Subject: Full-depth glider for our abyssal sections

Hello,

We are an oceanography research group. We need an underwater glider: a winged, unmanned vehicle that sinks and rises by changing its own buoyancy. Ours must work to 6000 m, where the sea presses at 610 bar. We will build four a year for our own experiments, and change sensors and settings between cruises.

It must make fifty full-depth dives on one set of cells and stay in the sea for a year between refits. It should hold any glide slope up to 45 degrees, down or up, and steer both ways. One ballasting must serve from the surface to the bottom, and we must be able to correct it for local water without opening the pressure hull.

We supply three sensors, about 0.3 kg together: a conductivity and temperature probe, 18 mm across and 160 mm long, that needs undisturbed water, and an oxygen and an optical sensor, each 22 by 76 mm. Our subsea connectors have 7/16-20 UNF stems. At the surface it reports by satellite, with the antenna clear of half-metre waves and no more than 3 dB lost on the antenna line.

Two people handle it with a small davit, so keep it under 70 kg. With wings, fin and antenna off, the body must fit a transit case 2.0 m long and 350 mm square inside. Wing tips, fin tips and the foot of the antenna will get sideways knocks of 80 N. Our bench supply gives the drives 24 V and 150 W, steady.

We aim at 60,000 euros a vehicle for parts and materials. Our workshop is a small machine shop with a nylon printer. It lays up no composites and casts no foam.

Regards

## Design

**What 6000 m does to the brief**

Sea pressure is 61 MPa, and the vehicle must weigh what it displaces. Strength per kilogram therefore decides the hull. The sea also gets denser with depth while the vehicle shrinks. I estimate that on balance this adds 0.88 kg of buoyancy on the way down, so the engine must change clearly more than that.

Four vehicles a year will not pay for large moulds. Stock parts, cut plate and printed skins suit a group that keeps changing its experiments.

**Choices that set the layout**

| Question | Option | Result |
|---|---|---|
| Pressure hull | Aluminium, 300 MPa allowed | 41% of the section is wall: 0.41 × 2.8 = 1.15 kg per litre. It sinks empty |
| | Titanium, 600 MPa allowed | 0.20 × 4.43 = 0.89 kg per litre. Too little is left for contents |
| | **Wound carbon-epoxy** | 0.27 × 1.55 = 0.42 kg per litre |
| Buoyancy | Piston of 156 mm against the sea | 61 MPa × 19,100 mm² = 1.2 MN on its screw |
| | **Oil pumped to an outside bladder** | Inside the hull, only a small pump, its manifold, valves and pipe meet the pressure |
| Attitude | Moving fins | Shafts and seals at 610 bar |
| | **Battery moved inside the hull** | Dry drives, no moving seal |
| Skin | Moulded glass-fibre | Moulds for four sets a year, and layup the shop does not do |
| | **Printed nylon, flooded** | No tooling; it carries no depth pressure |

From the nose aft come the acoustic transducer, the fixed battery with the main electronics above it, the moving battery, oil reservoir, pumps and bladder. The skin is 280 mm across at its widest.

**Hull and closures**

At its widest the shell is 267 mm outside and 228 mm inside. Hoop stress at the bore is 2 × 61 × 133.5² / (133.5² − 114²) = 450 MPa, of about 700. The whole wall butts on an aluminium ring at each end, over two face seals. A thin inner lip, bonded with elastic polyurethane, centres it and holds it on out of the water.

The sea pushes both closures shut, so their screws are light. Eight 7/16-20 ports in the aft closure take connectors, pressure sensor and vacuum plug. The internal frame is fixed to this closure alone, so the hull can shorten past it by an estimated 3.9 mm. A rubber cushion round the fore bulkhead steadies the far end and slides in the bore.

**Moving the oil**

The reservoir piston has a mean diameter of 156 mm and a 72 mm stroke: 1376 cm³. A rolling diaphragm seals it. A boost pump feeds the main pump through a filter. A check valve holds the oil outside, and a solenoid valve lets it back.

- The pump needs 0.55 N m at 610 bar. The motor gives 0.18 × 4 × 0.95 = 0.68 N m through 17 and 68 teeth.
- At 1.2 cm³/s a full stroke takes 19 minutes. Main and boost motors draw (5 + 0.5) A × 24 V = 132 W, which the bench supply allows.
- The stand pipe has a 4 mm bore. At its 8.6 mm thread relief the hoop stress is 61 × (4.3² + 2²) / (4.3² − 2²) = 95 MPa, low for 316 stainless.

**Pitching and banking with one battery**

The moving battery surrounds a fixed central tube. It slides on four rods inside a cage, and the cage rolls about the tube. The main harness and the antenna lead run through the tube.

- **Pitch:** about 8.6 kg moves 120 mm. At 45° it needs 8.6 × 9.81 × sin 45° = 60 N, or about 80 N with friction. A worm and an 8 × 2 ball screw give 220 N at 5 mm/s. The worm's 4.8° lead angle locks it, so no brake is needed.
- **Roll:** a brass keel under the cells, and five cells left out above, put the weight off centre. Turning it needs about 1.3 N m. The gearmotor gives 0.55 × 8 × 0.95 = 4.2 N m through an 18-tooth pinion in a ring with 144 teeth to the full circle, cut only where the pinions run. Stops allow ±50°.
- Plain bushes carry both motions. They run dry inside the hull.

**Sensors, antenna and tail**

The conductivity probe points forward from a pedestal, with its underside 151 mm above the axis where the skin is at most 140 mm. The other two sensors look out through the belly. A mast puts the antenna tip 972 mm behind the tail. Its two leads part under a flush belly hatch, so the mast comes off for transport.

The glass-fibre mast has an aluminium sleeve at its root. With 80 N at the antenna's foot, the lever to the socket mouth is 856 mm. The sleeve alone then carries 68.5 N m, or 148 MPa. Beyond the sleeve the tube carries 193 MPa.

**Who makes what**

| Pieces | Material | Process and what it asks |
|---|---|---|
| Fairings, hatch, wings, rudder, pedestal | PA12 | Printed; the fore fairing in three lengths with 15 mm bonded laps |
| Rings, closures | 7075-T6, hard anodised | Turned and drilled; generous wet fillets |
| Reservoir cap, cylinder | 6061-T6 | Turned, then milled and drilled |
| Reservoir piston | HDPE | Turned |
| Manifold | 7075-T6 | Milled; galleries drilled straight from outside |
| Stand pipe | 316 stainless | Turned; seats ground |
| Cage and carriage plates | 6061-T6 | Laser cut; seats finished afterwards |
| Pitch gearbox | 6061-T6 | Milled |
| Pump gears | 42CrMo4 | Hobbed, hardened |
| Roll pinions, keel | Brass | Hobbed; milled |
| Worm wheel | Phosphor bronze | Hobbed |
| Mast shoe | Acetal | Turned, milled |
| Deck, board bracket | 5052-H32 | Laser cut; bracket bent |
| Trim plates | 316 stainless, painted | Laser cut |

Hull shell, syntactic foam and mast tube are bought, because the shop cannot make them. So are motors, pumps, valves, ball screw, battery packs, radio modules and connectors.

**Cables that have to move**

The moving battery's lead and the pitch sensor's lead each make half a turn round the central tube. Two posts stop the carriage 25 mm short of the cage plate and keep that space for them. The antenna line is 5 mm low-loss coaxial cable: 1.2 m × 0.44 + 1.4 m × 0.62 = 1.4 dB, before plugs and switch.

**Assembly and refit**

1. Bond the rings to the shell.
2. Build the reservoir and pumps as one engine, and bolt it to the aft closure.
3. Build carriage, cage and nose rack, and join them to the engine.
4. Slide the frame into the hull from aft, plug in the transducer, close the nose and draw the vacuum.
5. Fit trim plates, fore fairing, and the pedestal with its probe; plug in the probe's lead; fit the aft fairing, mast and rudder; plug the other wet leads through the hatch; fit the wings.

Changing the moving battery means drawing the frame and taking out twelve screws ahead of the battery. That is a workshop job between cruises.

**Check against the brief**

- **6000 m:** to be tested under pressure. By calculation the hull holds, as it buckles at an estimated 80 MPa, but the alloy's life in sea water is open (see below). The aft closure carries an estimated 295 MPa. 7075-T6 bar yields at about 400 up to some 200 mm across; this piece is 250 mm across, and the joint ring, at 270 MPa, 274 mm. The strength of such thick bar must be proved.
- **Fifty dives:** to be tested. A dive takes 5.5 A × 19 min plus 0.5 A × 7.5 min for the valve, 1.8 Ah; 105 / 1.8 = 58 on nominal capacity. The attitude drives, the tail electronics and the cold all take from that thin margin. The maker must first state the cells' cold capacity at 0.8 A each.
- **A year at sea:** to be tested, because of the closure alloy (see below). On estimate, 120 Ah at 7 mA lasts 23 months, and the anodes about 22.
- **45° slopes, both ways:** to be tested. Neutral at the bottom, an estimated 34 mm of forward travel remains: 34 × 8.6 / 57 = 5.1 mm against a righting arm of 4.2 mm, or 50°. With the bladder quite empty the margin is smaller; that case and the climb must be worked out, and the travel lengthened if either falls short.
- **Steering both ways:** to be tested in water.
- **One ballasting:** to be tested at sea. I estimate 0.23 kg heavy at the bottom and 0.28 kg light at the surface, but only 0.15 kg light in warm tropical water, where holding the mast up takes 0.13 kg. That is too thin, and calls for a longer stroke. Correcting the weight with the hull shut is met, by trim plates outside the closures: nine in the nose, each weighing 80 g in water, with room for sixteen. What they take from the pitch travel is still to be summed.
- **Sensors and connectors:** they fit. Whether the probe's water is undisturbed, 11 mm off the widest skin, is to be tested. Between cruises the belly sensors change by set screw and plug, the probe with its pedestal once the aft fairing is off; settings go in by the service plug.
- **Antenna line:** estimated 2.3 dB of 3, to be measured. Clearance over waves is to be tested.
- **Under 70 kg:** met. I allow 62 kg for handling; neutral weight is about 57 kg. A lifting point for the davit is still to be drawn.
- **Transit case:** met, at 1788 × 280 × 315 mm.
- **80 N knocks:** the sleeve holds, at 148 MPa where 6061-T6 yields at about 240; the mast tube's 193 MPa must be checked against its maker's figure; antenna adapter, mast socket, tail neck, wings and fin are to be tested.
- **24 V, 150 W steady:** met at 132 W for the pumps; 143 W with both attitude drives is to be measured. Short pump peaks reach 9.7 A, or 233 W: unless the supply bears them, the driver's limit must come down.
- **60,000 euros:** not costed; quotes must be added up before release. Printed skins, stock gearmotors and laser-cut plates serve it.
- **Four a year in this shop:** open until the group confirms that its printer takes a fairing 595 mm long and 280 across. What the shop cannot make is bought, or made outside to our drawings, as the rubber bladder and the circuit boards are.

Weak spots that remain:

- The wet root of the aft closure's spigot carries an estimated 280 MPa in tension, and 7075-T6 can crack under stress in sea water. Before the first deep dive it needs an overaged temper, whose lower yield must still cover 295 MPa, and a soak test.
- At depth the fore bulkhead's rim clears the hull by only about 0.4 mm. It must be turned to suit each bore as measured.
- On a flat 14° glide a dive covers 2 × 6 km / tan 14° = 48 km, so 58 dives give at most about 2800 km. This is no ocean-crossing vehicle.

design.py (build123d, millimetres) builds the pieces and their assembly, and ends with product, the parts list, where each made piece names the folder of its shop programs. Its other words: bodies: what moves as one, the first standing still; joins: how the copies of a body hold; joints: a tree, each at 0 in the pose drawn; holds_by: the pair that keeps a setting, or hand, or load; stops: copies that meet at the end of a range; couples: gears, screws, belts and cables; cables: drawn only; order: each copy with the way it comes from, and how far; show: about six seconds of the product at work; stands: false if it is held, hung or bolted down; slings: cloth or cord fast to two bodies; yearly: how many are made in a year; spec: the ratings, loads, sizes and flows of such a product; drives: what moves each axis; tools: tool points with their payload; balances: it walks, flies, swims or balances; unit: two parts of one bought reducer or screw. Part 1 of 4:

FILE: design.py
"""Deep-ocean buoyancy glider. A station is a distance aft of the nose. Round pieces are built about Z
which points aft in the vehicle; their X points to starboard and their Y up. Angles count from starboard."""

import math
from functools import cache

from build123d import *


# ---------------------------------------------------------------- skin
AXIS_HEIGHT = 140
FORE_ROWS = ((7, 11), (50, 27), (150, 51), (300, 78), (500, 106), (700, 126), (900, 137), (1060, 140), (1205, 137))
AFT_ROWS = ((1221, 135), (1290, 121), (1370, 100), (1450, 76), (1530, 54), (1610, 39), (1700, 29), (1788, 26))
BAND_FORE, BAND_R = FORE_ROWS[-1]
BAND_AFT = AFT_ROWS[0][0]
NECK_END, NECK_R = AFT_ROWS[-1]
FORE_WALL, AFT_WALL = 3, 5
TIP_JOINT, FAIRING_JOINT, FAIRING_LAP = 40, 610, 15  # the fore fairing is bonded from three lengths and painted as one
GLUE_LINE, LAP_TIP = 0.1, 0.9
SKIN_BELTS = (1180, 1243.5, 1288, 1336, 1384, 1412, 1456)
NOSE_FLOOD_X, TAIL_FLOOD_X, FLOOD_D = (80, 130), (1465, 1520, 1660), 8  # flood holes in the belly
VENT_D, AFT_VENT_X = 3, 1267  # air leaves the flooded spaces at their high points
FORE_VENT_X, MAST_VENT_X = 1170, 2608
FORE_SCREW_X, FORE_SCREW_ANGLES = 1192, (90, 210, 330)
AFT_SCREW_X, AFT_SCREW_ANGLES = 1233, [22.5 + 45 * k for k in range(8)]
FORE_SINK, AFT_SINK, NECK_SINK = 0.3, 1.1, 0.3  # how far screw heads and inserts lie under the skin
# The tail's leads are laid and plugged through a flush hatch in the belly, once fairing and mast are on
HATCH_X, HATCH_W, HATCH_T, HATCH_CORNER_R, HATCH_LEDGE = (1320, 1590), (116, 52), 3, 12, 7
HATCH_SCREW_X, HATCH_SCREW_IN, HATCH_INSERT_L, HATCH_BOSS_D, HATCH_BOSS_H = (1335, 1430, 1570), 7, 5, 10, 10

HALF_SPAN, WING_TE = 500, 1432
WING_ROOT, WING_TIP = (60, 1210, 18), (HALF_SPAN, 1312, 9)  # distance from the axis, leading edge, thickness
TRAILING_LAND = 1.2
ROOT_PLATE_X, ROOT_PLATE_W, ROOT_PLATE_T = (1222, 1438), 56, 5.5
WING_SCREW_X, WING_SCREW_OFF = (1274, 1398), 19
CORE_T, CORE_CORNERS = 6, ((134, 1245), (410, 1315), (410, 1362), (104, 1370))  # foam in the wing: distance from the axis, station
INSERT_L, RUDDER_INSERT_L, WING_BOSS_D, WING_BOSS_H = 8, 6, 14, 10

RUDDER_T, TANG_X = 10, (1680, 1768)
RUDDER_ROOT, RUDDER_TIP = (22, 1690, 1764, 9.6), (140, 1730, 1768, 5)  # height, leading edge, trailing edge, thickness
RUDDER_SCREWS = ((1700, 55), (1756, 50))  # station, length
SLOT_PLAY = 0.2

SHOE_X, SHOE_R, SHOE_BORE, SHOE_FLOOR = 1674, 20, 26, 1780
COLLAR_L, CONE_L, CONE_R = 12, 28, (24, 13)
CONE_X = NECK_END + COLLAR_L
SHOE_END = CONE_X + CONE_L
SHOE_GROOVE_ANGLE, SHOE_GROOVE_W, SHOE_GROOVE_R = 225, 6, 15.5  # open from end to end: the service lead is laid in from the side
MAST_SCREW_X, MAST_SCREW_L, SLEEVE_HOLE_D = NECK_END + COLLAR_L / 2, 10, 4.2  # two set screws pass through the sleeve's wall and pin it
SLEEVE_D, SLEEVE_BORE, SLEEVE_END = 20, 16, 2040
MAST_X, MAST_END, MAST_D, MAST_BORE = SHOE_FLOOR + 3, 2600, 15.9, 12
ADAPTER_D, ADAPTER_L, ADAPTER_SPIGOT = 18, 48, 20
ANTENNA_BASE_D, ANTENNA_BASE_L, ANTENNA_D, ANTENNA_L = 15, 36, 13, 76
COAX_BORE, BASE_STUD, ANTENNA_STUD, BASE_THREAD, ANTENNA_THREAD = 8, 22, 8, 12, 10  # the antenna's lead passes with its plug on
COAX_D, COAX_PLUG_D, INLINE_PLUG_D, INLINE_X, INLINE_L = 5, 7.5, 10, 1396, 40  # the mast's two leads part under the hatch
PLUG_X, PLUG_L, PLUG_D, PLUG_OFF, TIE_X = 1846, 48, 10, 19, 1858

PEDESTAL_X, PEDESTAL_W, PEDESTAL_TOP = (1196, 1257), 38, 175
CT_HEIGHT, CT_D, CT_X = 160, 18, (1066, 1226)
CT_LEAD_X, CT_SLIT = 1245, 4.5
PEDESTAL_SCREW_X, PEDESTAL_SCREW_OFF, PEDESTAL_CBORE = (BAND_FORE + BAND_AFT) / 2, 12.5, 4.5

# ---------------------------------------------------------------- pressure hull
# One wound carbon-epoxy shell. At 61 MPa its hoop stress is 450 MPa, of about 700, and it buckles at about 80 MPa.
# At that depth the hull is 3.9 shorter and its bore up to 0.6 narrower a side; all that hangs from the aft closure stands clear of this.
HULL_X, HULL_END, HULL_MOUTH_R, HULL_MOUTH_L = 250, 1186, 50, 20
HULL_OUT = ((HULL_X, 65.3), (381, 86.3), (496, 101.5), (611, 114.2), (726, 123.8), (841, 130.5), (956, 133.5))  # station, radius
HULL_IN = ((310, 65.5), (435, 78.7), (560, 93.5), (595, 96.5), (610, 97.7), (745, 106), (880, 114))
# The shell's whole wall butts on each ring, over two face seals. Behind them, in the dry, a thin lip of the ring is bonded into the bore
# with elastic polyurethane: lip and shell shrink together, and the thick glue line takes up what slip is left.
HULL_LAP, LAP_WALL, LAP_LINE, LAP_LAND = 16, 2.6, 0.4, 3.5
LAP_CORD, LAP_GROOVE_W, LAP_GLAND, FORE_LAP_SEALS_R, AFT_LAP_SEALS_R = 2, 2.5, 1.55, (61, 56), (128.5, 123.5)  # squeezed 22%
CORD, GROOVE_W, GLAND = 3.53, 4.7, 2.85  # AS568 2xx O-rings, squeezed 19%
SPIGOT_L, SPIGOT_PLAY, SEAL_AT = 22, 0.06, (5, 13)
SPIGOT_ROOT_R, SEAL_LEAD_IN = 4, (0.8, 2.2)  # a fillet joins spigot and flange; the ring's mouth clears it, and then eases the seals in at 20 degrees
FORE_RING_X, FORE_RING_R, FORE_BORE_R = 228, 62, 44
FORE_FLANGE_T, FORE_FLANGE_R, FORE_DOME_R, FORE_BOSS_R, FORE_BOSS_X, FORE_CAP_T = 20, 58, 46, 35, 172, 20
FORE_FLANGE_X, FORE_DOME_X, FORE_BOLT_R, FORE_WELL_R, FORE_WELL_FILLET = FORE_RING_X - FORE_FLANGE_T, 220, 53, 26, 12
RING_SEAT_R, HULL_BORE_R, RING_THROAT_X = BAND_R - FORE_WALL - 0.2, 107, (1188, 1196)
# At 61 MPa the aft closure carries 295 MPa in its dome and 280 at its spigot's root, the fore closure 255 and 160, and the joint ring 270; their bar yields at 400.
CLOSURE_R, CLOSURE_FLANGE_T, FLANK_R, AFT_BOLT_R, AFT_CBORE_D = 125, 20, 450, 119, 13
DOME_R, DOME_CENTRE, KNUCKLE_R = 94, 1232, 45
DOME_X, SPIGOT_X = BAND_AFT + CLOSURE_FLANGE_T, BAND_AFT - SPIGOT_L
BOLT_ANGLES = range(0, 360, 60)
PORT_FACE_X, PORT_BOSS_R, PORT_R = (1305, 1339), 55, 40
PORT_D, PORT_PITCH = 11.11, 1.27  # 7/16-20 UNF, the thread of subsea bulkhead connectors
PORTS = {name: 22.5 + 45 * k for k, name in enumerate(("spare", "pressure", "CT", "vacuum", "optical", "service", "antenna", "oxygen"))}  # the last four face the hatch
CONNECTOR_H, CONNECTOR_LEAD_H, CONNECTOR_REACH, CONNECTOR_STEM = 18, 11, 14, 19
ANODE_STUD, FORE_ANODE, AFT_ANODE = 6, (14, 15), (16, 30)  # diameter, length; the three fore ones give 2 mA for 23 months, the aft one for 22
FORE_ANODE_X, FORE_ANODE_ANGLES, AFT_ANODE_AT = 181, range(30, 360, 120), (21.5, 90)  # the last: radius, angle
# Trim: plates in the flooded nose and tail, added or taken off with the hull shut. In the sea they weigh 80 and 33 g each; the nose has room for 16.
TRIM_D, TRIM_BORE, TRIM_T, TRIM_COUNT, TRIM_BOLT_R, TRIM_BOLT_ANGLES, TRIM_SCREW_L = 84, 46, 3, 9, 29, range(90, 360, 120), 40
TAIL_TRIM_D, TAIL_TRIM_SLOT, TAIL_TRIM_T, TAIL_TRIM_COUNT, TAIL_TRIM_BOLT_R = 56, 25, 3, 1, 21
FOAM_X, FOAM_BORE_R, FOAM_GAP, FOAM_NOTCH = (1258, 1462), 63, 1.5, 6
WET_SENSOR_D, WET_SENSOR_L, WET_SENSOR_OFF, WET_WEB_X, WET_SCREW_AT = 22, 76, 13, (1598, 1650), 36
WET_FACE_X, WET_FACE_R, WET_ANGLE, WET_TILT = 1632, 41, 300, 50  # optode and fluorometer lean out through the belly, with their faces in open water
WET_WAY_AT, WET_WAY_D = (21, WET_ANGLE - 180), 16  # radius, angle

# ---------------------------------------------------------------- buoyancy engine
# 156 mean diameter x 72 = 1376 cm3. The sea's growing density, less the vehicle's shrinking, takes 0.88 kg of the 1.39 that this gives; as ballasted
# the glider is 0.23 kg heavy at 6000 m with its bladder empty, and 0.28 light at the surface with it full.
RES_BORE_R, PISTON_R, RES_WALL, STROKE = 80, 76, 3, 72
DIAPHRAGM_X, DIAPHRAGM_T, DIAPHRAGM_R, FOLD = 1093, 1, 85, 22
PISTON_L, PISTON_LAND, PISTON_HEAD, PISTON_WALL = 48, 5, 12, 4
RETAINER_R, RETAINER_T, SEAL_LAND_R, SEAL_LAND_H = 73, 4, 6, 0.2  # the land squeezes the diaphragm by 20% round its screw
CYLINDER_END_T, RES_FLANGE_R, RES_BOLT_R, CYLINDER_FLANGE_T, REGISTER = 6, 95, 90, 6, 2
CYLINDER_X = DIAPHRAGM_X - STROKE / 2 - PISTON_L - CYLINDER_END_T
CAP_X, CAP_FLANGE_T, CAP_WALL = DIAPHRAGM_X - REGISTER, 8, 13
CAP_FLOOR = DIAPHRAGM_X + DIAPHRAGM_T + RETAINER_T + STROKE / 2
CAP_END = CAP_FLOOR + CAP_WALL
CAP_POCKET_R, CAP_POCKET_DEPTH, CAP_POCKET_CORNER_R, CAP_RIB_W = 79, 10, 6, 16  # pockets take weight out of the tail
RES_BOLT_ANGLES = AFT_SCREW_ANGLES
FILL_AT, FILL_RING = (62, 18), (13.5, 10.2, 1)  # M10x1 port to fill and purge; its copper ring: outside, bore, thickness
RELIEF_AT = (-62, 18)  # M10x1 port of the relief valve, which opens at a fifth of what the cap's screws bear
POST_R, POST_ANGLES, LUG_R = 99.5, range(45, 360, 90), 6
POST_L = SPIGOT_X - CAP_X - CAP_FLANGE_T  # leaves a gap of 52 ahead of the closure, where a hand reaches the tail board's sockets
RES_POT_OFF, RES_POT_NOSE_D, RES_POT_THREAD_L, RES_ROD_L, POT_D, POT_HOLE_D = 45, 10, 14, 83.5, 12, 12.5
RES_POT_ENDS = (-51, 35)  # from its collar, which bears inside on the cylinder's floor: the pots go in with the piston, their rods already screwed to it

MANIFOLD_T, GALLERY_DEPTH = 28, 19
MANIFOLD_EDGE = ((-58, -67), (28, -67), (28, 38), (-20, 38), (-20, -14), (-58, -14))
MANIFOLD_END = CAP_END + MANIFOLD_T
MANIFOLD_SCREWS, MANIFOLD_CBORE_D, MANIFOLD_CBORE = ((-52, -22), (20, -50), (20, 4), (-13, 6)), 8, 9
PUMP_AT, PUMP_PORT_OFF, PUMP_FEET, PUMP_L, PUMP_D = (-8, -44), 8, (26, 34), 74, 34
BOOST_AT, BOOST_PORT_OFF, BOOST_FEET = (-42, -38), 6, (0, 33)
VALVE_AT, VALVE_PORT_OFF, VALVE_FEET = (6, 24), 6, (33, 16)
FOOT_T, OIL_D, PORT_SEAL = 8, 4, (6, 1.5)  # the seal: bore, cord; it fills 70% of its seat
PUMP_IN, PUMP_OUT = [(PUMP_AT[0] + k * PUMP_PORT_OFF, PUMP_AT[1]) for k in (-1, 1)]
BOOST_OUT, BOOST_IN = [(BOOST_AT[0], BOOST_AT[1] + k * BOOST_PORT_OFF) for k in (-1, 1)]
VALVE_IN, VALVE_OUT = [(VALVE_AT[0] + k * VALVE_PORT_OFF, VALVE_AT[1]) for k in (-1, 1)]
PORT_SEAT_D, SEAL_SEAT = PORT_SEAL[0] + 2 * PORT_SEAL[1], 1.2  # depth for a 1.5 cord
CARTRIDGE_THREAD, FILTER_L, CHECK_L, BYPASS_L, HP_GALLERY_D = 10, 26, 36, 24, 8  # M10x1 cartridges
CHECK_SEAT_D, CHECK_SEAT_L = 8.5, 6  # reamed, and narrower than the bore that the pump's port breaks into
LIMITER_D, LIMITER_L, LIMITER_SINK = 5, 8, 2  # flow limiter in the bleed valve's inlet
PIPE_D, PIPE_PLAY, PIPE_THREAD_L, PIPE_SEAT_L = 12, 0.03, 12, 7  # the play is what a 90 Shore ring bridges at 610 bar
PIPE_BORE, PIPE_LEAD_IN = PIPE_D + 0.03, 0.8  # the closure's bore shrinks by 0.045 at 610 bar
PIPE_STOCK_D, PIPE_RUN_OUT = 14, 3  # both seats are turned and ground from end to end, and this much further
PIPE_X, PIPE_SHOULDER = MANIFOLD_END - PIPE_SEAT_L - PIPE_THREAD_L, PORT_FACE_X[1] + 2
PIPE_END = PIPE_SHOULDER + 13
PIPE_SEALS_X = (MANIFOLD_END - 3.8, PORT_FACE_X[1] - 8)
MODULE, PUMP_TEETH, PUMP_GEAR_W, PUMP_HUB_L, MOTOR_ANGLE = 1, (17, 68), 8, 6, 15
PUMP_CENTRES = MODULE * sum(PUMP_TEETH) / 2
MOTOR_AT = (PUMP_AT[0] + PUMP_CENTRES * math.cos(math.radians(MOTOR_ANGLE)), PUMP_AT[1] + PUMP_CENTRES * math.sin(math.radians(MOTOR_ANGLE)))
BRIDGE_X, BRIDGE_T, PILOT_D, FACE_BOLT_R, FACE_BOLT_ANGLES = MANIFOLD_END + PUMP_L, 6, 15, 12.5, (60, 180, 300)
PUMP_GEAR_X = BRIDGE_X + BRIDGE_T + 1
PUMP_MOTOR_D, PUMP_MOTOR_L, PUMP_SHAFT_D, MOTOR_SHAFT_D, SHAFT_L = 40, 71, 8, 6, 21
BASE_X, BASE_T, BASE_R, BASE_NECK_R, BASE_WEB = PORT_FACE_X[1] + 42, 16, 58.3, 12, 4  # plugs and vacuum plug draw out under it
SCREEN_D, SCREEN_T, SCREEN_SEAT_D = 10, 3, 9.9  # keeps the empty bladder out of the pipe
# The oil is charged with the bladder sucked flat and the piston 1 short of its fore stop, so the sea can push in no more than the reservoir holds.
BLADDER_WALL, BLADDER_ROWS = 2.5, ((1443, 60.5), (1493, 51.5), (1535, 38.5), (1561, 0))  # drawn as moulded
CLAMP_W = 9

# ---------------------------------------------------------------- mass shifter
ROLL_RANGE, PITCH_TRAVEL = 50, 120
CELL_D, CELL_PITCH, PACK_L = 34, 34.5, 187  # sleeved sticks of three IEC R20 (D) cells
PLATE_T, CAGE_AFT_X = 6, CYLINDER_X - 54
ROLL_BUSH, ROD_BUSH = (25, 28, 16.5, 35, 1.5), (8, 10, 7.5, 15, 1)  # bore, outside, length, flange, its thickness
BUFFER = ROLL_BUSH[2] - ROLL_BUSH[4] - PLATE_T  # the fore roll bush stands in this far and stops the carriage
LEAD_ROOM, PITCH_STOP_R = 25, 80  # two posts stop it aft, and keep this gap for the moving leads
CARRIAGE_AFT_X = CAGE_AFT_X - LEAD_ROOM - PITCH_TRAVEL / 2 - PLATE_T
PACK_X = CARRIAGE_AFT_X - PACK_L
CARRIAGE_FORE_X = PACK_X - PLATE_T
CAGE_FORE_X = CARRIAGE_FORE_X - PITCH_TRAVEL / 2 - BUFFER - PLATE_T
CAGE_FORE_R, CAGE_AFT_R, CARRIAGE_R = 89, 98, (95, 98)
ROD_D, ROD_R, ROD_ANGLES, ROD_SEAT, ROD_SEAT_D = 8, 82, range(45, 360, 90), 2, 8.05
LEAD_IN = 0.4  # on the ends of rods and spine
ROD_X = CAGE_FORE_X + PLATE_T - ROD_SEAT
ROD_L = CAGE_AFT_X + ROD_SEAT - ROD_X
TIE_D, PACK_TIES, RACK_TIES = 8, (141.8, 42), [(k * u, v) for u, v in ((CELL_PITCH / 2, 29.3), (36.4, -38.3)) for k in (-1, 1)]  # tie rods lie in the valleys between the cells
KEEL_TOP, KEEL_W, KEEL_SCREWS = -77, 74, ((-18, -85), (18, -85))
KEEL_DOWELS, DOWEL_D, DOWEL_L, DOWEL_IN = ((-30, -82.5), (30, -82.5)), 4, 12, 7  # they line up the two carriage plates
DOWEL_SEAT_D = DOWEL_D - 0.03  # pressed into the keel
DOWEL_SLOT = (DOWEL_D + 1, DOWEL_D + 0.02)  # length, width: the port dowel places each plate by a reamed hole, the starboard one only clocks it by this slot
WINDOW_R, WINDOW_D, WINDOW_ANGLES = 48, 36, range(0, 360, 60)
SCREW_Z, SCREW_D, SCREW_LEAD, SCREW_L, JOURNAL_D, JOURNAL_L, LOCK_THREAD = 87, 8, 2, 165, 6, 32, 9
NUT_D, NUT_L, NUT_FLANGE, NUT_BOLT_R, NUT_BOLT_ANGLES = 14, 16, (27, 18, 4), 10.5, (30, 150, 210, 330)
SCREW_BEARING, WORM_BEARING, BEARING_PILOT = (6, 13, 5, 8.2), (4, 9, 4, 5.6), 2  # 686 and 684: bore, outside, width, inner ring
NUT_SEAT_D, WORM_SEAT_D, SCREW_WAY_D, WHEEL_WAY_D = NUT_D + 0.03, WORM_BEARING[1] + 0.03, 10, 11
GEARBOX_X, GEARBOX_W, GEARBOX_V, GEARBOX_T, GEARBOX_L, EAR_T = CAGE_AFT_X + PLATE_T, 36, (-32, 11), 10, 30, 5
GEARBOX_SCREWS = ((-12.5, 4), (12.5, 4), (-7, -24), (7, -24))
SCREW_SHOULDER_X = GEARBOX_X - BEARING_PILOT
WHEEL_X = SCREW_SHOULDER_X + 2 * SCREW_BEARING[2]
WHEEL_TEETH, WHEEL_W, WHEEL_NOSE, WHEEL_HUB, WHEEL_HUB_D = 20, 6, 2.5, 5.5, 14
WORM_D, WORM_L, WORM_HUB_D, WORM_START, WORM_ROOT_W = 12, 14, 9.4, -15.5, 0.8  # single start, lead angle 4.8 degrees: it locks itself
WORM_X, WORM_DROP = WHEEL_X + WHEEL_NOSE + WHEEL_HUB + WHEEL_W / 2, (WORM_D + MODULE * WHEEL_TEETH) / 2
LEAD_ANGLE = math.degrees(math.atan(MODULE / WORM_D))
WORM_SPIN = 90  # its groove faces a tooth of the wheel
GEARMOTOR_D, GEARMOTOR_SHAFT, GEARMOTOR_EARS, GEARMOTOR_FLANGE_T = 16, (4, 16), 23, 3
PITCH_MOTOR_L, ROLL_MOTOR_L, WORM_SET_AT, FLAT = 46, 62, 4, 0.5
PITCH_POT_AT, PITCH_POT_L, PITCH_ROD_L = (30, 84), 160, 175
PACK_LEAD_AT, POT_LEAD_AT, CAGE_LEAD_AT = (24, 42), (47, 77), (0, -68)
CAGE_CABLE_BUSH, CARRIAGE_CABLE_BUSH = (14, 16, 7.5, 19, 1.5), (4.5, 6.5, 7, 9, 1)

RING_TEETH, PINION_TEETH, RING_W, RING_R, RING_LIP, BACKLASH = 144, 18, 8, 92, 2, 0.14
RING_FACE, RING_RELIEF_R, RING_ROOT_R, RING_GAPS = 4.5, 77, 0.52, range(36, 97)  # teeth only where the two pinions run
RING_X, PINION_R = CAGE_FORE_X - RING_W, MODULE * (RING_TEETH - PINION_TEETH) / 2
ROLL_MOTOR_ANGLE, ROLL_POT_ANGLE, PINION_HUB_D, PINION_HUB_L, PINION_W = 180, 150, 14, 5.5, 8
STOP_R, STOP_D, STOP_L = 40, 10, 20
SPINE_D, SPINE_PLAY, SPINE_WALL, HUB_R = 25, 0.1, 4, 19
WEB_X, WEB_T, RIM_X, RIM_R, RIM_WALL, RIM_GROOVE_R = CAGE_FORE_X - 19, 4, CAGE_FORE_X - 23, 93, 7, 91  # the cushion seals nothing: it just meets the hull, which closes on it at depth
PINION_X = WEB_X + WEB_T + 0.5
BOSS_END, HUB_X = CAGE_FORE_X - ROLL_BUSH[4] - 0.2, GEARBOX_X + ROLL_BUSH[4] + 0.2
SPINE_X, SPINE_END = WEB_X + 1, HUB_X + 20
SPINE_SCREW_X, SPINE_SCREW_ANGLES = (WEB_X + 11, HUB_X + 9), (30, 210)  # a key passes between the level pots and the pitch drive
HUB_FLANGE_R, HUB_FLANGE_T, HUB_BOLT_R, HUB_WINDOW_W, HUB_PILOT_R = 31, 5, 25.5, 16, 12
HUB_BOLT_ANGLES = range(45, 360, 90)

# ---------------------------------------------------------------- nose bay and boards
SPACER_L, RACK_TOP, RACK_WINDOW_OFF = 25, 36, 30
RACK_EDGE = ((52, RACK_TOP), (52, -32), (26, -60))  # its starboard half
RACK_AFT_X = WEB_X - SPACER_L - PLATE_T
FIXED_PACK_X = RACK_AFT_X - PACK_L
RACK_FORE_X = FIXED_PACK_X - PLATE_T
DECK_X, DECK_W, DECK_T, DECK_SCREW_OFF = (280, WEB_X - SPACER_L), (56, 96), 2, 30
DECK_TOP = RACK_TOP + DECK_T
BOARD_T, STANDOFF_D, STANDOFF_L, BOARD_HOLE_D, BOARD_HOLE_IN = 1.6, 4.2, 8, 3.2, 5
MAIN_BOARD, MAIN_BOARD_X = (130, 90), 464
TAIL_BOARD, TAIL_BOARD_X = (110, 110), CAP_END + 64
BRACKET_T, BRACKET_Z, BRACKET_TOP, BRACKET_SCREWS, BRACKET_LEG_W, BRACKET_NECK = 2, 40, 72, ((-25, 62), (25, 62)), 70, 8
MODULES = {"compass": (302, 32, 32), "GPS": (336, 26, 44), "modem": (376, 30, 44)}  # station, length, width
MODULE_H, MODULE_EAR = 8, 5
DECK_SOCKET, DECK_SOCKET_EARS, DECK_SOCKET_IN = (14, 14, 10), 41, 5  # the transducer plugs in here, 52 inside the fore ring
# Side-entry sockets: board edge, place along it.
MAIN_SOCKETS = {"harness": ("aft", 0), "roll motor": ("aft", -26), "roll pot": ("aft", 26), "10 V": ("fore", -29), "modem": ("fore", -15),
                "compass": ("fore", 1), "GPS": ("fore", 15), "transducer": ("fore", 28)}
# What is plugged after the engine is bolted on lies ahead of the closure's mouth.
TAIL_SOCKETS = {"24 V": ("starboard", -31), "level 1": ("starboard", 36), "pump": ("starboard", 8),
                "level 2": ("port", -39), "pitch motor": ("port", -28), "pitch pot": ("port", -17), "boost": ("port", 22), "valve": ("port", 35)}
# Top-entry sockets of the tail board: station, place across.
TAIL_HEADERS = {"harness": (TAIL_BOARD_X - 48, 0), **{name: (TAIL_BOARD_X - 19, 13 * k - 39) for k, name in enumerate(("optical", "service", "CT", "pressure", "oxygen"))}}

# ---------------------------------------------------------------- screws
PITCH = {2: 0.4, 2.5: 0.45, 3: 0.5, 4: 0.7, 5: 0.8}
CLEARANCE = {3: 3.4, 4: 4.5, 5: 5.5}
CAP_HEAD = {3: 5.5, 4: 7, 5: 8.5}
KEY = {2.5: 1.3, 3: 1.5, 4: 2, 5: 2.5}  # set screws; cap and countersunk screws take larger keys
UP, DOWN = (Align.CENTER, Align.CENTER, Align.MIN), (Align.CENTER, Align.CENTER, Align.MAX)
FLIP = Rot(0, 180, 0)


# ================================================================ shared features
def polar(radius, angle):
    return radius * math.cos(math.radians(angle)), radius * math.sin(math.radians(angle))


def circle_of(radius, angles, centre=(0, 0)):
    return [(centre[0] + u, centre[1] + v) for u, v in (polar(radius, a) for a in angles)]


def corners_of(size, centre=(0, 0)):
    return sorted({(centre[0] + i * size[0] / 2, centre[1] + j * size[1] / 2) for i in (-1, 1) for j in (-1, 1)})


def on_face(points, z, flip=False):
    """Places on a face that looks along +Z, or along -Z if flipped."""
    return [Pos(u, v, z) * FLIP if flip else Pos(u, v, z) for u, v in points]


def radial(radius, z, angle):
    """A place whose Z points away from the axis."""
    return Rot(0, 0, angle) * Pos(radius, 0, z) * Rot(0, 90, 0)


def half_section(corners, start=0):
    """A sketch to revolve. Corners are (radius, station); a third item is a chamfer, a fillet if "round" follows, or "arc" on a point midway along one."""
    points = []
    for before, here, after in zip(corners[-1:] + corners[:-1], corners, corners[1:] + corners[:1]):
        p = Vector(here[0], here[1] - start)
        if len(here) == 2 or here[2] == "arc":
            points.append((p, len(here) == 3))
            continue
        u, v = [(Vector(q[0], q[1] - start) - p).normalized() for q in (before, after)]
        if len(here) == 3:
            points += [(p + u * here[2], False), (p + v * here[2], False)]
        else:
            half = math.radians(u.get_angle(v)) / 2
            reach, rise = here[2] / math.tan(half), here[2] / math.sin(half) - here[2]
            points += [(p + u * reach, False), (p + (u + v).normalized() * rise, True), (p + v * reach, False)]
    with BuildSketch(Plane.XZ) as sketch:
        with BuildLine():
            for (a, a_mid), (b, b_mid), (c, _) in zip(points, points[1:] + points[:1], points[2:] + points[:2]):
                if b_mid:
                    ThreePointArc(a, b, c)
                elif not a_mid:
                    Line(a, b)
        make_face()
    return sketch.sketch


def groove(radius, root, station, width):
    """Corners of a seal groove, going aft."""
    return [(radius, station - width / 2), (root, station - width / 2), (root, station + width / 2), (radius, station + width / 2)]


def on_sphere(radius, centre, r, way):
    """The corner at distance r from the axis on a dome that bulges aft (way 1) or forward (-1)."""
    return r, centre + way * math.sqrt(radius**2 - r**2)


def sink(corners):
    """Cuts a turned shape at the present locations."""
    with BuildPart() as tool:
        revolve(half_section(corners), Axis.Z)
    add(tool.part, mode=Mode.SUBTRACT)


def blind_hole(d, depth):
    sink([(0, 1), (d / 2, 1), (d / 2, -depth), (0, -depth - 0.3 * d)])


def tapped_hole(size, depth, pitch=None):
    """Thread at its major diameter; the core hole goes on for three pitches."""
    pitch = pitch or PITCH[size]
    core, floor = size - pitch, depth + 3 * pitch
    sink([(0, 1), (size / 2, 1), (size / 2, -depth), (core / 2, -depth), (core / 2, -floor), (0, -floor - 0.3 * core)])


def countersunk_hole(size, depth, above=1):
    """For ISO 10642, whose head is 2.24 x the thread."""
    head, shank = 1.12 * size, CLEARANCE[size] / 2
    sink([(0, above), (head, above), (head, 0), (shank, shank - head), (shank, -depth), (0, -depth)])


def plain_hole(d, depth):
    Cylinder(d / 2, depth, align=DOWN, mode=Mode.SUBTRACT)


def involute(teeth, radius):
    """Half the angle that a tooth of nominal thickness takes at this radius."""
    unwound = lambda angle: math.tan(angle) - angle
    base = MODULE * teeth / 2 * math.cos(math.radians(20))
    return math.degrees(math.pi / 2 / teeth + unwound(math.radians(20)) - unwound(math.acos(min(base / radius, 1))))


def gear_outline(teeth):
    """Involute teeth, 20 degrees; one points along X."""
    pitch_r, thin = MODULE * teeth / 2, math.degrees(BACKLASH / 2 / (MODULE * teeth))
    root, tip = pitch_r - 1.25 * MODULE, pitch_r + MODULE
    foot = max(root, pitch_r * math.cos(math.radians(20)))
    flank = lambda r, k, side: polar(r, 360 * k / teeth + side * (involute(teeth, r) - thin))
    with BuildSketch() as sketch:
        with BuildLine():
            for k in range(teeth):
                for side in (-1, 1):
                    ThreePointArc(*[flank(r, k, side) for r in (foot, (foot + tip) / 2, tip)])
                    if foot > root:
                        Line(flank(root, k, side), flank(foot, k, side))
                RadiusArc(flank(tip, k, -1), flank(tip, k, 1), -tip)
                RadiusArc(flank(root, k, 1), flank(root, k + 1, -1), -root)
        make_face()
    return sketch.sketch


def ring_gear_bore():
    """Inner teeth with straight flanks and round roots, for a 1 mm cutter; their tips are shortened to clear the pinion's roots."""
    pitch_r, half, slope = MODULE * RING_TEETH / 2, (math.pi * MODULE / 2 + BACKLASH) / 2, math.radians(20)
    tip = pitch_r - 0.8 * MODULE
    centre = pitch_r + (half - RING_ROOT_R / math.cos(slope)) / math.tan(slope)
    mouth = half + (pitch_r - tip) * math.tan(slope)
    flank = [(math.sqrt(tip**2 - mouth**2), mouth), (centre + RING_ROOT_R * math.sin(slope), RING_ROOT_R * math.cos(slope))]
    gap = [*[(u, -v) for u, v in flank], (centre + RING_ROOT_R, 0), *flank[::-1]]
    gaps = [[Vector(p).rotate(Axis.Z, 360 * k / RING_TEETH) for p in gap] for k in RING_GAPS]
    with BuildSketch() as sketch:
        with BuildLine():
            for (a, b, root, c, d), after in zip(gaps, gaps[1:] + gaps[:1]):
                Line(a, b)
                ThreePointArc(b, root, c)
                Line(c, d)
                ThreePointArc(d, polar(tip, 0), after[0]) if after is gaps[0] else Line(d, after[0])
        make_face()
    return sketch.sketch


# ================================================================ skin
@cache
def meridian(rows):
    return Edge.make_spline([Vector(r, x) for x, r in rows])


def share_at(line, station):
    low, high = 0.0, 1.0
    for _ in range(30):
        middle = (low + high) / 2
        low, high = (middle, high) if (line @ middle).Y < station else (low, middle)
    return low


@cache
def skin_at(station):
    """Radius of the skin, and the angle at which it widens going aft."""
    line = meridian(FORE_ROWS if station <= BAND_FORE else AFT_ROWS)
    share = share_at(line, station)
    return (line @ share).X, math.degrees(math.atan2((line % share).X, (line % share).Y))


def faired(points):
    """Draws a smooth line through the points; behind the band, the short lengths that carry holes are arcs."""
    line = Edge.make_spline([Vector(p) for p in points])
    shares = [0, *[share_at(line, x) for x in SKIN_BELTS if points[0][1] < x < points[-1][1]], 1]
    for a, b in zip(shares, shares[1:]):
        if b - a < 0.5 and points[0][1] > BAND_FORE:
            ThreePointArc(line @ a, line @ ((a + b) / 2), line @ b)
        else:
            add(line.trim(a, b))
    return line


def under_skin(station, depth):
    radius, slope = skin_at(station)
    return radius - depth / math.cos(math.radians(slope)), station


def wall_line(first, last, depth, count=16):
    return [under_skin(first + (last - first) * (k / count) ** 1.3, depth) for k in range(count + 1)]


def on_skin(station, angle, lift=0):
    """A place on the skin whose Z points out of it."""
    radius, slope = skin_at(station)
    return Rot(0, 0, angle) * Pos(radius, 0, station) * Rot(0, 90 + slope, 0) * Pos(0, 0, lift)


def fore_screw_seats():
    return [radial(skin_at(FORE_SCREW_X)[0] - FORE_SINK, FORE_SCREW_X, a) for a in FORE_SCREW_ANGLES]


def aft_screw_seats():
    return [radial(skin_at(AFT_SCREW_X)[0] - AFT_SINK, AFT_SCREW_X, a) for a in AFT_SCREW_ANGLES]


def wing_screw_seats(lift, sides=(0, 180)):
    return [on_skin(x, side + k * math.degrees(math.asin(WING_SCREW_OFF / skin_at(x)[0])), lift) for side in sides for x in WING_SCREW_X for k in (-1, 1)]


def hatch_screw_seats(lift):
    off = lambda x: (HATCH_W[0] + (HATCH_W[1] - HATCH_W[0]) * (x - HATCH_X[0]) / (HATCH_X[1] - HATCH_X[0])) / 2 - HATCH_SCREW_IN
    return [on_skin(x, 270 + k * math.degrees(math.asin(off(x) / skin_at(x)[0])), lift) for x in HATCH_SCREW_X for k in (-1, 1)]


def rudder_insert_seats():
    return [radial(skin_at(x)[0] - NECK_SINK, x, 0) for x, _ in RUDDER_SCREWS]


def rudder_screw_seats():
    """Sunk so far that each tip ends just inside its insert."""
    return [radial(length - skin_at(x)[0] + 2 * NECK_SINK, x, 180) for x, length in RUDDER_SCREWS]


def fore_wall(limits):
    """The part of the fore fairing's section that lies within these corners."""
    with BuildSketch(Plane.XZ) as sketch:
        with BuildLine():
            outer = faired([(r, x) for x, r in FORE_ROWS])
            TangentArc([outer @ 0, (0, 0)], tangent=-(outer % 0))
            inner = faired(wall_line(TIP_JOINT - 5, BAND_FORE, FORE_WALL, 24))
            Line(outer @ 1, inner @ 1)
            Polyline(inner @ 0, (0, TIP_JOINT - 5), (0, 0))
        make_face()
        Polygon(*limits, align=None, mode=Mode.INTERSECT)
    return sketch.sketch


def lap_joint(station, inner):
    """Corners along a scarfed lap of the fore fairing, from outside to inside: the fore length lies outside the aft one."""
    gap = GLUE_LINE * inner
    return [(200, station + FAIRING_LAP), under_skin(station + FAIRING_LAP, LAP_TIP + gap), under_skin(station + gap, FORE_WALL - LAP_TIP - GLUE_LINE + gap), (0, station + gap)]


def make_nose_tip():
    with BuildPart() as tip:
        revolve(fore_wall([(0, -1), (200, -1), *lap_joint(TIP_JOINT, False)]), Axis.Z)
        Hole(VENT_D / 2)
    return tip.part


def make_nose_fairing():
    with BuildPart() as fairing:
        revolve(fore_wall([*lap_joint(TIP_JOINT, True)[::-1], *lap_joint(FAIRING_JOINT, False)]), Axis.Z)
        with Locations(*[on_skin(x, 270, 1) for x in NOSE_FLOOD_X]):
            plain_hole(FLOOD_D, 8)
    return fairing.part


def make_mid_fairing():
    with BuildPart() as fairing:
        revolve(fore_wall([*lap_joint(FAIRING_JOINT, True)[::-1], (200, BAND_AFT), (0, BAND_AFT)]), Axis.Z)
        with Locations(*fore_screw_seats()):
            countersunk_hole(4, 6, above=2)
        with Locations(on_skin(FORE_VENT_X, 90, 2)):
            plain_hole(VENT_D, 8)
    return fairing.part


def aft_outline(lift=0):
    """Half section of all that lies inside the aft skin, or inside a surface this far above it."""
    with BuildSketch(Plane.XZ) as sketch:
        with BuildLine():
            outer = Spline(*wall_line(BAND_AFT, NECK_END, -lift)) if lift else faired([(r, x) for x, r in AFT_ROWS])
            Polyline(outer @ 1, (0, NECK_END), (0, BAND_AFT), outer @ 0)
        make_face()
    return sketch.sketch


def under_hatch(grow, depth=None):
    """All that lies below the axis within the hatch's outline, grown by so much; with a depth, no deeper than that under the skin."""
    with BuildPart() as prism:
        with BuildSketch(Plane.XZ) as outline:
            Polygon(*[(k * w / 2, x) for k in (1, -1) for x, w in list(zip(HATCH_X, HATCH_W))[::k]], align=None)
            fillet(outline.vertices(), HATCH_CORNER_R)
            offset(amount=grow)
        extrude(amount=BAND_R)
        if depth:
            revolve(aft_outline(-depth), Axis.Z, mode=Mode.SUBTRACT)
    return prism.part


def make_hatch():
    with BuildPart() as hatch:
        revolve(aft_outline(), Axis.Z)
        add(under_hatch(-SLOT_PLAY, HATCH_T), mode=Mode.INTERSECT)
        with Locations(*hatch_screw_seats(-FORE_SINK)):
            countersunk_hole(4, HATCH_T + 1)
        with Locations(*[on_skin(x, 270, 1) for x in TAIL_FLOOD_X[:-1]]):
            plain_hole(FLOOD_D, HATCH_T + 3)
    return hatch.part


def make_aft_fairing():
    seat_r, neck_bore, rebate = CLOSURE_R + SLOT_PLAY, SHOE_R + SLOT_PLAY, HATCH_T + 0.05
    with BuildPart() as fairing:
        revolve(aft_outline(), Axis.Z)
        with BuildSketch(Plane.XZ):  # flooded bay, with the seat on the closure
            with BuildLine():
                wall = faired(wall_line(DOME_X + 1, WET_WEB_X[0], AFT_WALL))
                Polyline(wall @ 1, (0, WET_WEB_X[0]), (0, BAND_AFT), (seat_r + 1, BAND_AFT), (seat_r, BAND_AFT + 1), (seat_r, DOME_X), wall @ 0)
            make_face()
            with BuildLine():  # tail bay and neck
                wall = Spline(*wall_line(WET_WEB_X[1], SHOE_X - 10, AFT_WALL, 4))
                Polyline(wall @ 1, (neck_bore, SHOE_X - 1), (neck_bore, NECK_END), (0, NECK_END), (0, WET_WEB_X[1]), wall @ 0)
            make_face()
        revolve(axis=Axis.Z, mode=Mode.SUBTRACT)
        with Locations(*[seat * Pos(0, 0, 10) for seat in wet_sensor_seats()]):
            plain_hole(WET_SENSOR_D + 2 * SLOT_PLAY, WET_SENSOR_L + 10)
        with Locations(Pos(*polar(*WET_WAY_AT), WET_WEB_X[1])):  # way for the antenna and service leads, with their plugs
            plain_hole(WET_WAY_D, WET_WEB_X[1] - WET_WEB_X[0])
        with Locations(*wet_screw_seats()):
            plain_hole(5, INSERT_L + 0.5)
            plain_hole(CLEARANCE[4], 14)
            Cylinder(3, 25, align=UP, mode=Mode.SUBTRACT)
        with Locations(*wing_screw_seats(-2)):
            Cylinder(WING_BOSS_D / 2, WING_BOSS_H - 2, align=DOWN)
        with Locations(*wing_screw_seats(1)):
            plain_hole(6, WING_BOSS_H + 2)
        add(under_hatch(-HATCH_LEDGE), mode=Mode.SUBTRACT)
        with Locations(*hatch_screw_seats(-2)):
            Cylinder(HATCH_BOSS_D / 2, HATCH_BOSS_H - 2, align=DOWN)
        add(under_hatch(SLOT_PLAY, rebate), mode=Mode.SUBTRACT)
        with Locations(*hatch_screw_seats(0)):
            plain_hole(5, HATCH_BOSS_H + 1)
        with Locations(*aft_screw_seats()):
            countersunk_hole(4, 9, above=3)
        with Locations(on_skin(TAIL_FLOOD_X[-1], 270, 1)):
            plain_hole(FLOOD_D, 12)
        with Locations(on_skin(AFT_VENT_X, 90, 1)):
            plain_hole(VENT_D, AFT_WALL + 2)
        with BuildSketch(Plane.XZ):  # open notch: the fairing slides up round the pedestal, over the CT lead that is already plugged in
            with Locations((0, BAND_AFT)):
                RectangleRounded(PEDESTAL_W + 2 * SLOT_PLAY, 2 * (PEDESTAL_X[1] + SLOT_PLAY - BAND_AFT), 2.5)
        extrude(amount=-CT_HEIGHT, mode=Mode.SUBTRACT)
        with Locations((0, 0, sum(TANG_X) / 2)):
            Box(RUDDER_T + 2 * SLOT_PLAY, 100, TANG_X[1] - TANG_X[0] + 2 * SLOT_PLAY, mode=Mode.SUBTRACT)
        with Locations(*rudder_screw_seats()):
            countersunk_hole(5, 14, above=5)
        with Locations(*[seat * Pos(0, 0, 2) for seat in rudder_insert_seats()]):
            plain_hole(6, 16)
    return fairing.part


def wet_sensor_seats():
    """On each sensor's face, with Z out of it: the optode to starboard, then the fluorometer."""
    return [Rot(0, 0, WET_ANGLE - 270) * Pos(k * WET_SENSOR_OFF, -WET_FACE_R, WET_FACE_X) * Rot(WET_TILT, 0, 0) for k in (1, -1)]


def wet_screw_seats():
    return [seat * radial(WET_SENSOR_D / 2 + 12, -WET_SCREW_AT, angle) for seat, angle in zip(wet_sensor_seats(), (0, 180))]


def foil(plane, leading, trailing, thickness):
    """A symmetric four-digit section along the plane's X."""
    shape = lambda s: 5 * (0.2969 * s**0.5 - 0.126 * s - 0.3516 * s**2 + 0.2843 * s**3 - 0.1036 * s**4)
    side = [(leading + (trailing - leading) * s, thickness * shape(s) + TRAILING_LAND / 2 * s**2) for s in (1, 0.8, 0.6, 0.4, 0.25, 0.12, 0.05, 0.012)]
    with BuildSketch(plane) as sketch:
        with BuildLine():
            nose = Spline(*side, (leading, 0), *[(u, -v) for u, v in side[::-1]])
            Line(nose @ 1, nose @ 0)
        make_face()
    return sketch.sketch


def core_outline():
    with BuildSketch() as sketch:
        Polygon(*CORE_CORNERS, align=None)
        fillet(sketch.vertices(), 3)
    return sketch.sketch


def wing_core():
    with BuildPart() as core:
        extrude(core_outline(), amount=CORE_T)
    return core.part


def make_wing():
    with BuildPart() as wing:
        revolve(aft_outline(ROOT_PLATE_T), Axis.Z)
        with BuildSketch(Plane.YZ):  # root plate
            with Locations((0, sum(ROOT_PLATE_X) / 2)):
                RectangleRounded(ROOT_PLATE_W, ROOT_PLATE_X[1] - ROOT_PLATE_X[0], 4)
        extrude(amount=200, mode=Mode.INTERSECT)
        loft([foil(Plane((span, 0, 0), x_dir=(0, 0, 1), z_dir=(1, 0, 0)), leading, WING_TE, t) for span, leading, t in (WING_ROOT, WING_TIP)], ruled=True)
        split(bisect_by=Plane.XY.offset(ROOT_PLATE_X[0] - 0.5))
        revolve(aft_outline(0.05), Axis.Z, mode=Mode.SUBTRACT)
        with BuildSketch(Plane.XZ):  # pocket for the core, open at the root
            Polygon((0, CORE_CORNERS[0][1]), *CORE_CORNERS, (0, CORE_CORNERS[-1][1]), align=None)
            offset(amount=SLOT_PLAY, kind=Kind.INTERSECTION)
        extrude(amount=CORE_T / 2 + GLUE_LINE, both=True, mode=Mode.SUBTRACT)
        with Locations(*wing_screw_seats(ROOT_PLATE_T - FORE_SINK, sides=(0,))):
            countersunk_hole(5, 6)
    return wing.part


def make_rudder():
    with BuildPart() as rudder:
        with BuildSketch(Plane.YZ):  # tang, flush with the neck
            Polygon(*[(side * (skin_at(x)[0] + 0.5), x) for side in (1, -1) for x in TANG_X[::side]], align=None)
        extrude(amount=RUDDER_T / 2, both=True)
        for side in (1, -1):
            loft([foil(Plane((0, side * height, 0), x_dir=(0, 0, 1), z_dir=(0, 1, 0)), *blade) for height, *blade in (RUDDER_ROOT, RUDDER_TIP)], ruled=True)
        with Locations(*[radial(0, x, 0) for x, _ in RUDDER_SCREWS]):
            Hole(CLEARANCE[5] / 2)
    return rudder.part

def make_mast_shoe():
    socket, stop = SLEEVE_D / 2 + 0.05, MAST_BORE / 2 + 1
    with BuildPart() as shoe:
        revolve(half_section([(SHOE_BORE / 2, SHOE_X), (SHOE_R, SHOE_X, 1), (SHOE_R, CONE_X), (CONE_R[0], CONE_X), (CONE_R[0], CONE_X + 3), (CONE_R[1], SHOE_END),
                              (socket, SHOE_END, 0.5), (socket, MAST_X), (stop, MAST_X), (stop, SHOE_FLOOR), (SHOE_BORE / 2, SHOE_FLOOR)], SHOE_X), Axis.Z)
        with BuildSketch(Plane.XZ):  # fork for the rudder
            SlotOverall(2 * (TANG_X[1] - SHOE_X + RUDDER_T / 2 + 1), RUDDER_T + 2 * SLOT_PLAY, rotation=90)
        extrude(amount=SHOE_R + 1, both=True, mode=Mode.SUBTRACT)
        with Locations(radial(SHOE_GROOVE_R, (SHOE_END - SHOE_X) / 2, SHOE_GROOVE_ANGLE)):
            Box(SHOE_END - SHOE_X, SHOE_GROOVE_W, CONE_R[0], align=UP, mode=Mode.SUBTRACT)
        with Locations(*[radial(0, x - SHOE_X, 0) for x, _ in RUDDER_SCREWS]):
            Hole(CLEARANCE[5] / 2)
        with Locations(radial(0, MAST_SCREW_X - SHOE_X, 90)):
            Hole(4 / 2)
    return shoe.part


def make_tail_collar():
    with BuildPart() as collar:
        revolve(half_section([(SHOE_R + 0.1, 0, 0.5), (NECK_R, 0, 0.3), (NECK_R, COLLAR_L, 1.5), (SHOE_R + 0.1, COLLAR_L, 0.5)]), Axis.Z)
    return collar.part


def tube(outside, bore, length):
    with BuildPart() as piece:
        with BuildSketch():
            Circle(outside / 2)
            Circle(bore / 2, mode=Mode.SUBTRACT)
        extrude(amount=length)
    return piece.part


def make_mast_sleeve():
    with BuildPart() as sleeve:
        add(tube(SLEEVE_D, SLEEVE_BORE, SLEEVE_END - MAST_X))
        with Locations(radial(0, MAST_SCREW_X - MAST_X, 90)):
            Hole(SLEEVE_HOLE_D / 2)
    return sleeve.part


def make_antenna_adapter():
    spigot = MAST_BORE / 2 - 0.05
    with BuildPart() as adapter:
        revolve(half_section([(COAX_BORE / 2, -ADAPTER_SPIGOT), (spigot, -ADAPTER_SPIGOT, 0.5), (spigot, 0), (ADAPTER_D / 2, 0, 0.8), (ADAPTER_D / 2, ADAPTER_L, 1), (COAX_BORE / 2, ADAPTER_L)]), Axis.Z)
        with Locations((0, 0, ADAPTER_L)):
            tapped_hole(BASE_THREAD, BASE_STUD + 2, pitch=1)
        with Locations(radial(ADAPTER_D / 2, MAST_VENT_X - MAST_END, 270)):
            plain_hole(VENT_D, ADAPTER_D / 2)
    return adapter.part


def make_antenna_base():
    stud, relief = BASE_THREAD / 2, BASE_THREAD / 2 - 0.7
    with BuildPart() as base:
        revolve(half_section([(COAX_BORE / 2, -BASE_STUD), (stud, -BASE_STUD, 0.7), (stud, -2), (relief, -2), (relief, 0), (ANTENNA_BASE_D / 2, 0, 0.5), (ANTENNA_BASE_D / 2, ANTENNA_BASE_L, 0.5), (COAX_BORE / 2, ANTENNA_BASE_L)]), Axis.Z)
        with Locations((0, 0, ANTENNA_BASE_L)):
            tapped_hole(ANTENNA_THREAD, ANTENNA_STUD + 2, pitch=1)
    return base.part


def pedestal_screws(height):
    return [Pos(k * PEDESTAL_SCREW_OFF, height, PEDESTAL_SCREW_X) * Rot(-90, 0, 0) for k in (-1, 1)]


def make_sensor_pedestal():
    (fore, aft), foot = PEDESTAL_X, 115
    with BuildPart() as pedestal:
        with BuildSketch(Plane.YZ) as side:
            Polygon((foot, fore), (PEDESTAL_TOP, fore), (PEDESTAL_TOP, aft), (foot, aft), align=None)
            fillet(side.vertices().group_by(Axis.X)[-1].sort_by(Axis.Y)[-1], 16)
        extrude(amount=PEDESTAL_W / 2, both=True)
        fillet([e for face in pedestal.faces().filter_by(Axis.X) for e in face.edges() if e.center().Y > foot + 1], 2.5)
        revolve(half_section([(0, fore - 1), (BAND_R + 0.4, fore - 1), (BAND_R + 0.4, BAND_FORE + 1), (BAND_R, BAND_FORE + 1), (BAND_R, BAND_AFT + 1),
                              (CLOSURE_R + 0.5, BAND_AFT + 1), (CLOSURE_R + 0.5, aft + 1), (0, aft + 1)]), Axis.Z, mode=Mode.SUBTRACT)
        with Locations((0, CT_HEIGHT, CT_X[1])):
            plain_hole(CT_D + 2 * GLUE_LINE, 40)
        with Locations((0, CT_HEIGHT + 4, CT_X[1])):  # way for the lead
            Box(FLOOD_D, 50, CT_LEAD_X + FLOOD_D - CT_X[1], align=(Align.CENTER, Align.MAX, Align.MIN), mode=Mode.SUBTRACT)
        with Locations((0, CT_HEIGHT, fore)):  # slit: the lead is laid in from below, with its plug on
            Box(CT_SLIT, 50, CT_X[1] - fore, align=(Align.CENTER, Align.MAX, Align.MIN), mode=Mode.SUBTRACT)
        with Locations(*pedestal_screws(PEDESTAL_TOP)):
            CounterBoreHole(CLEARANCE[4] / 2, 3.75, PEDESTAL_CBORE)
    return pedestal.part


# ================================================================ pressure hull
def hull_shell():
    """Square at both ends, with a thick mouth at the fore one; three arcs and a cylinder."""
    wall = lambda rows: [(r, x, "arc")[:2 + k % 2] for k, (x, r) in enumerate(rows)]
    with BuildPart() as shell:
        revolve(half_section([(HULL_MOUTH_R, HULL_X, 1), *wall(HULL_OUT), (HULL_OUT[-1][1], HULL_END, 0.5), (HULL_IN[-1][1], HULL_END, 1), *wall(HULL_IN)[::-1],
                              (HULL_MOUTH_R, HULL_X + HULL_MOUTH_L)], HULL_X), Axis.Z)
    return shell.part


def lap_lip(bore, butt, way):
    """Corners of a ring's lip, which points aft (way 1) or forward into the shell's bore: from its root, where a land centres it, to its inner edge."""
    land, lip, tip = bore - GLUE_LINE, bore - LAP_LINE, butt + way * HULL_LAP
    return [(land, butt, 1, "round"), (land, butt + way * LAP_LAND), (lip, butt + way * (LAP_LAND + 0.5)), (lip, tip, 0.5), (lip - LAP_WALL, tip)]


def lap_grooves(radii):
    with BuildSketch() as sketch:
        for radius in radii:
            Circle(radius + LAP_GROOVE_W / 2)
            Circle(radius - LAP_GROOVE_W / 2, mode=Mode.SUBTRACT)
    return sketch.sketch


def seal_grooves(bore, stations):
    """Corners of the grooves in a closure's spigot, going aft."""
    return [c for x in sorted(stations) for c in groove(bore - SPIGOT_PLAY, bore - GLAND, x, GROOVE_W)]


def ring_mouth(bore, face, way):
    """Corners from a ring's face into its seal bore, which runs aft (way 1) or forward."""
    rise, run = SEAL_LEAD_IN
    return [(bore + SPIGOT_ROOT_R, face), (bore + rise, face + way * (SPIGOT_ROOT_R - rise)), (bore, face + way * (SPIGOT_ROOT_R - rise + run))]


def fore_ring_corners():
    lip = lap_lip(HULL_MOUTH_R, HULL_X, 1)
    return [*ring_mouth(FORE_BORE_R, FORE_RING_X, 1)[::-1], (FORE_RING_R, FORE_RING_X, 0.5), (FORE_RING_R, FORE_RING_X + 10), (HULL_OUT[0][1], HULL_X - 1), (HULL_OUT[0][1], HULL_X, 0.3),
            *lip, (lip[-1][0], HULL_X + 4, 3, "round"), (FORE_BORE_R, HULL_X)]


def make_fore_ring():
    with BuildPart() as ring:
        revolve(half_section(fore_ring_corners(), FORE_RING_X), Axis.Z)
        extrude(Pos(0, 0, HULL_X - FORE_RING_X) * lap_grooves(FORE_LAP_SEALS_R), amount=-LAP_GLAND, mode=Mode.SUBTRACT)
        with Locations(*on_face(circle_of(FORE_BOLT_R, BOLT_ANGLES), 0, flip=True)):
            tapped_hole(4, 12)
    return ring.part


def fore_anode_seats():
    return [radial(FORE_BOSS_R, FORE_ANODE_X - FORE_BOSS_X, a) for a in FORE_ANODE_ANGLES]


def make_fore_closure():
    outer, spigot, end, floor = FORE_DOME_R, FORE_BORE_R - SPIGOT_PLAY, FORE_RING_X + SPIGOT_L, FORE_BOSS_X + FORE_CAP_T
    with BuildPart() as closure:
        revolve(half_section([(0, FORE_BOSS_X), (FORE_BOSS_R, FORE_BOSS_X, 0.5), on_sphere(outer, FORE_DOME_X, FORE_BOSS_R, -1), (*on_sphere(outer, FORE_DOME_X, 0.85 * outer, -1), "arc"),
                              on_sphere(outer, FORE_DOME_X, outer - 3, -1), (outer - 1.5, FORE_FLANGE_X, 3, "round"), (FORE_FLANGE_R, FORE_FLANGE_X, 0.5), (FORE_FLANGE_R, FORE_RING_X, 0.3),
                              (spigot, FORE_RING_X, SPIGOT_ROOT_R, "round"), *seal_grooves(FORE_BORE_R, [end - at for at in SEAL_AT]), (spigot, end, 0.6),
                              (FORE_WELL_R, end, 0.5), (FORE_WELL_R, floor, FORE_WELL_FILLET, "round"), (0, floor)], FORE_BOSS_X), Axis.Z)
        Hole(PORT_D / 2)
        with Locations(*on_face(circle_of(FORE_BOLT_R, BOLT_ANGLES), FORE_RING_X - FORE_BOSS_X)):
            plain_hole(CLEARANCE[4], FORE_FLANGE_T)
        with Locations(*fore_anode_seats()):
            tapped_hole(4, ANODE_STUD + 2)
        with Locations(*on_face(circle_of(TRIM_BOLT_R, TRIM_BOLT_ANGLES), 0, flip=True)):
            tapped_hole(4, 16)
    return closure.part


def make_trim_weight():
    with BuildPart() as weight:
        with BuildSketch():
            Circle(TRIM_D / 2)
            Circle(TRIM_BORE / 2, mode=Mode.SUBTRACT)  # slips over the transducer
            with Locations(*circle_of(TRIM_BOLT_R, TRIM_BOLT_ANGLES)):
                Circle(CLEARANCE[4] / 2, mode=Mode.SUBTRACT)
        extrude(amount=TRIM_T)
    return weight.part


def make_tail_weight():
    with BuildPart() as weight:
        with BuildSketch() as outline:
            Circle(TAIL_TRIM_D / 2)
            with Locations((0, TAIL_TRIM_D / 2)):  # slips sideways over the bladder base's neck
                SlotCenterToCenter(TAIL_TRIM_D, TAIL_TRIM_SLOT, rotation=90, mode=Mode.SUBTRACT)
            fillet(outline.vertices().group_by(Axis.Y)[-1], 2)
            with Locations(*circle_of(TAIL_TRIM_BOLT_R, (0, 180))):
                Circle(CLEARANCE[4] / 2, mode=Mode.SUBTRACT)
        extrude(amount=TAIL_TRIM_T)
    return weight.part


def joint_ring_corners():
    lip = lap_lip(HULL_IN[-1][1], HULL_END, -1)
    return [*lip[::-1], (RING_SEAT_R, HULL_END, 0.5), (RING_SEAT_R, BAND_FORE), (BAND_R, BAND_FORE, 0.3), (BAND_R, BAND_AFT, 1), *ring_mouth(HULL_BORE_R, BAND_AFT, -1),
            (HULL_BORE_R, RING_THROAT_X[1], 10, "round"), (lip[-1][0], RING_THROAT_X[0], 10, "round")]


def make_joint_ring():
    shift = Pos(0, 0, -HULL_END)
    with BuildPart() as ring:
        revolve(half_section(joint_ring_corners(), HULL_END), Axis.Z)
        extrude(lap_grooves(AFT_LAP_SEALS_R), amount=LAP_GLAND, mode=Mode.SUBTRACT)
        with Locations(*on_face(circle_of(AFT_BOLT_R, BOLT_ANGLES), BAND_AFT - HULL_END)):
            tapped_hole(5, 12)
        with Locations(*[shift * radial(RING_SEAT_R, FORE_SCREW_X, a) for a in FORE_SCREW_ANGLES]):
            tapped_hole(4, 10)
        with Locations(*[shift * seat for seat in pedestal_screws(BAND_R)]):
            tapped_hole(4, 11)
    return ring.part


def over_flank(station, gap=0):
    """The corner this far outside the aft closure's flank, which is an arc from its flange to its port face."""
    foot, top = Vector(CLOSURE_R, DOME_X), Vector(PORT_BOSS_R, PORT_FACE_X[1])
    chord = top - foot
    centre = (foot + top) / 2 + Vector(-chord.Y, chord.X).normalized() * math.sqrt(FLANK_R**2 - chord.length**2 / 4)
    return centre.X + math.sqrt((FLANK_R + gap) ** 2 - (station - centre.Y) ** 2), station
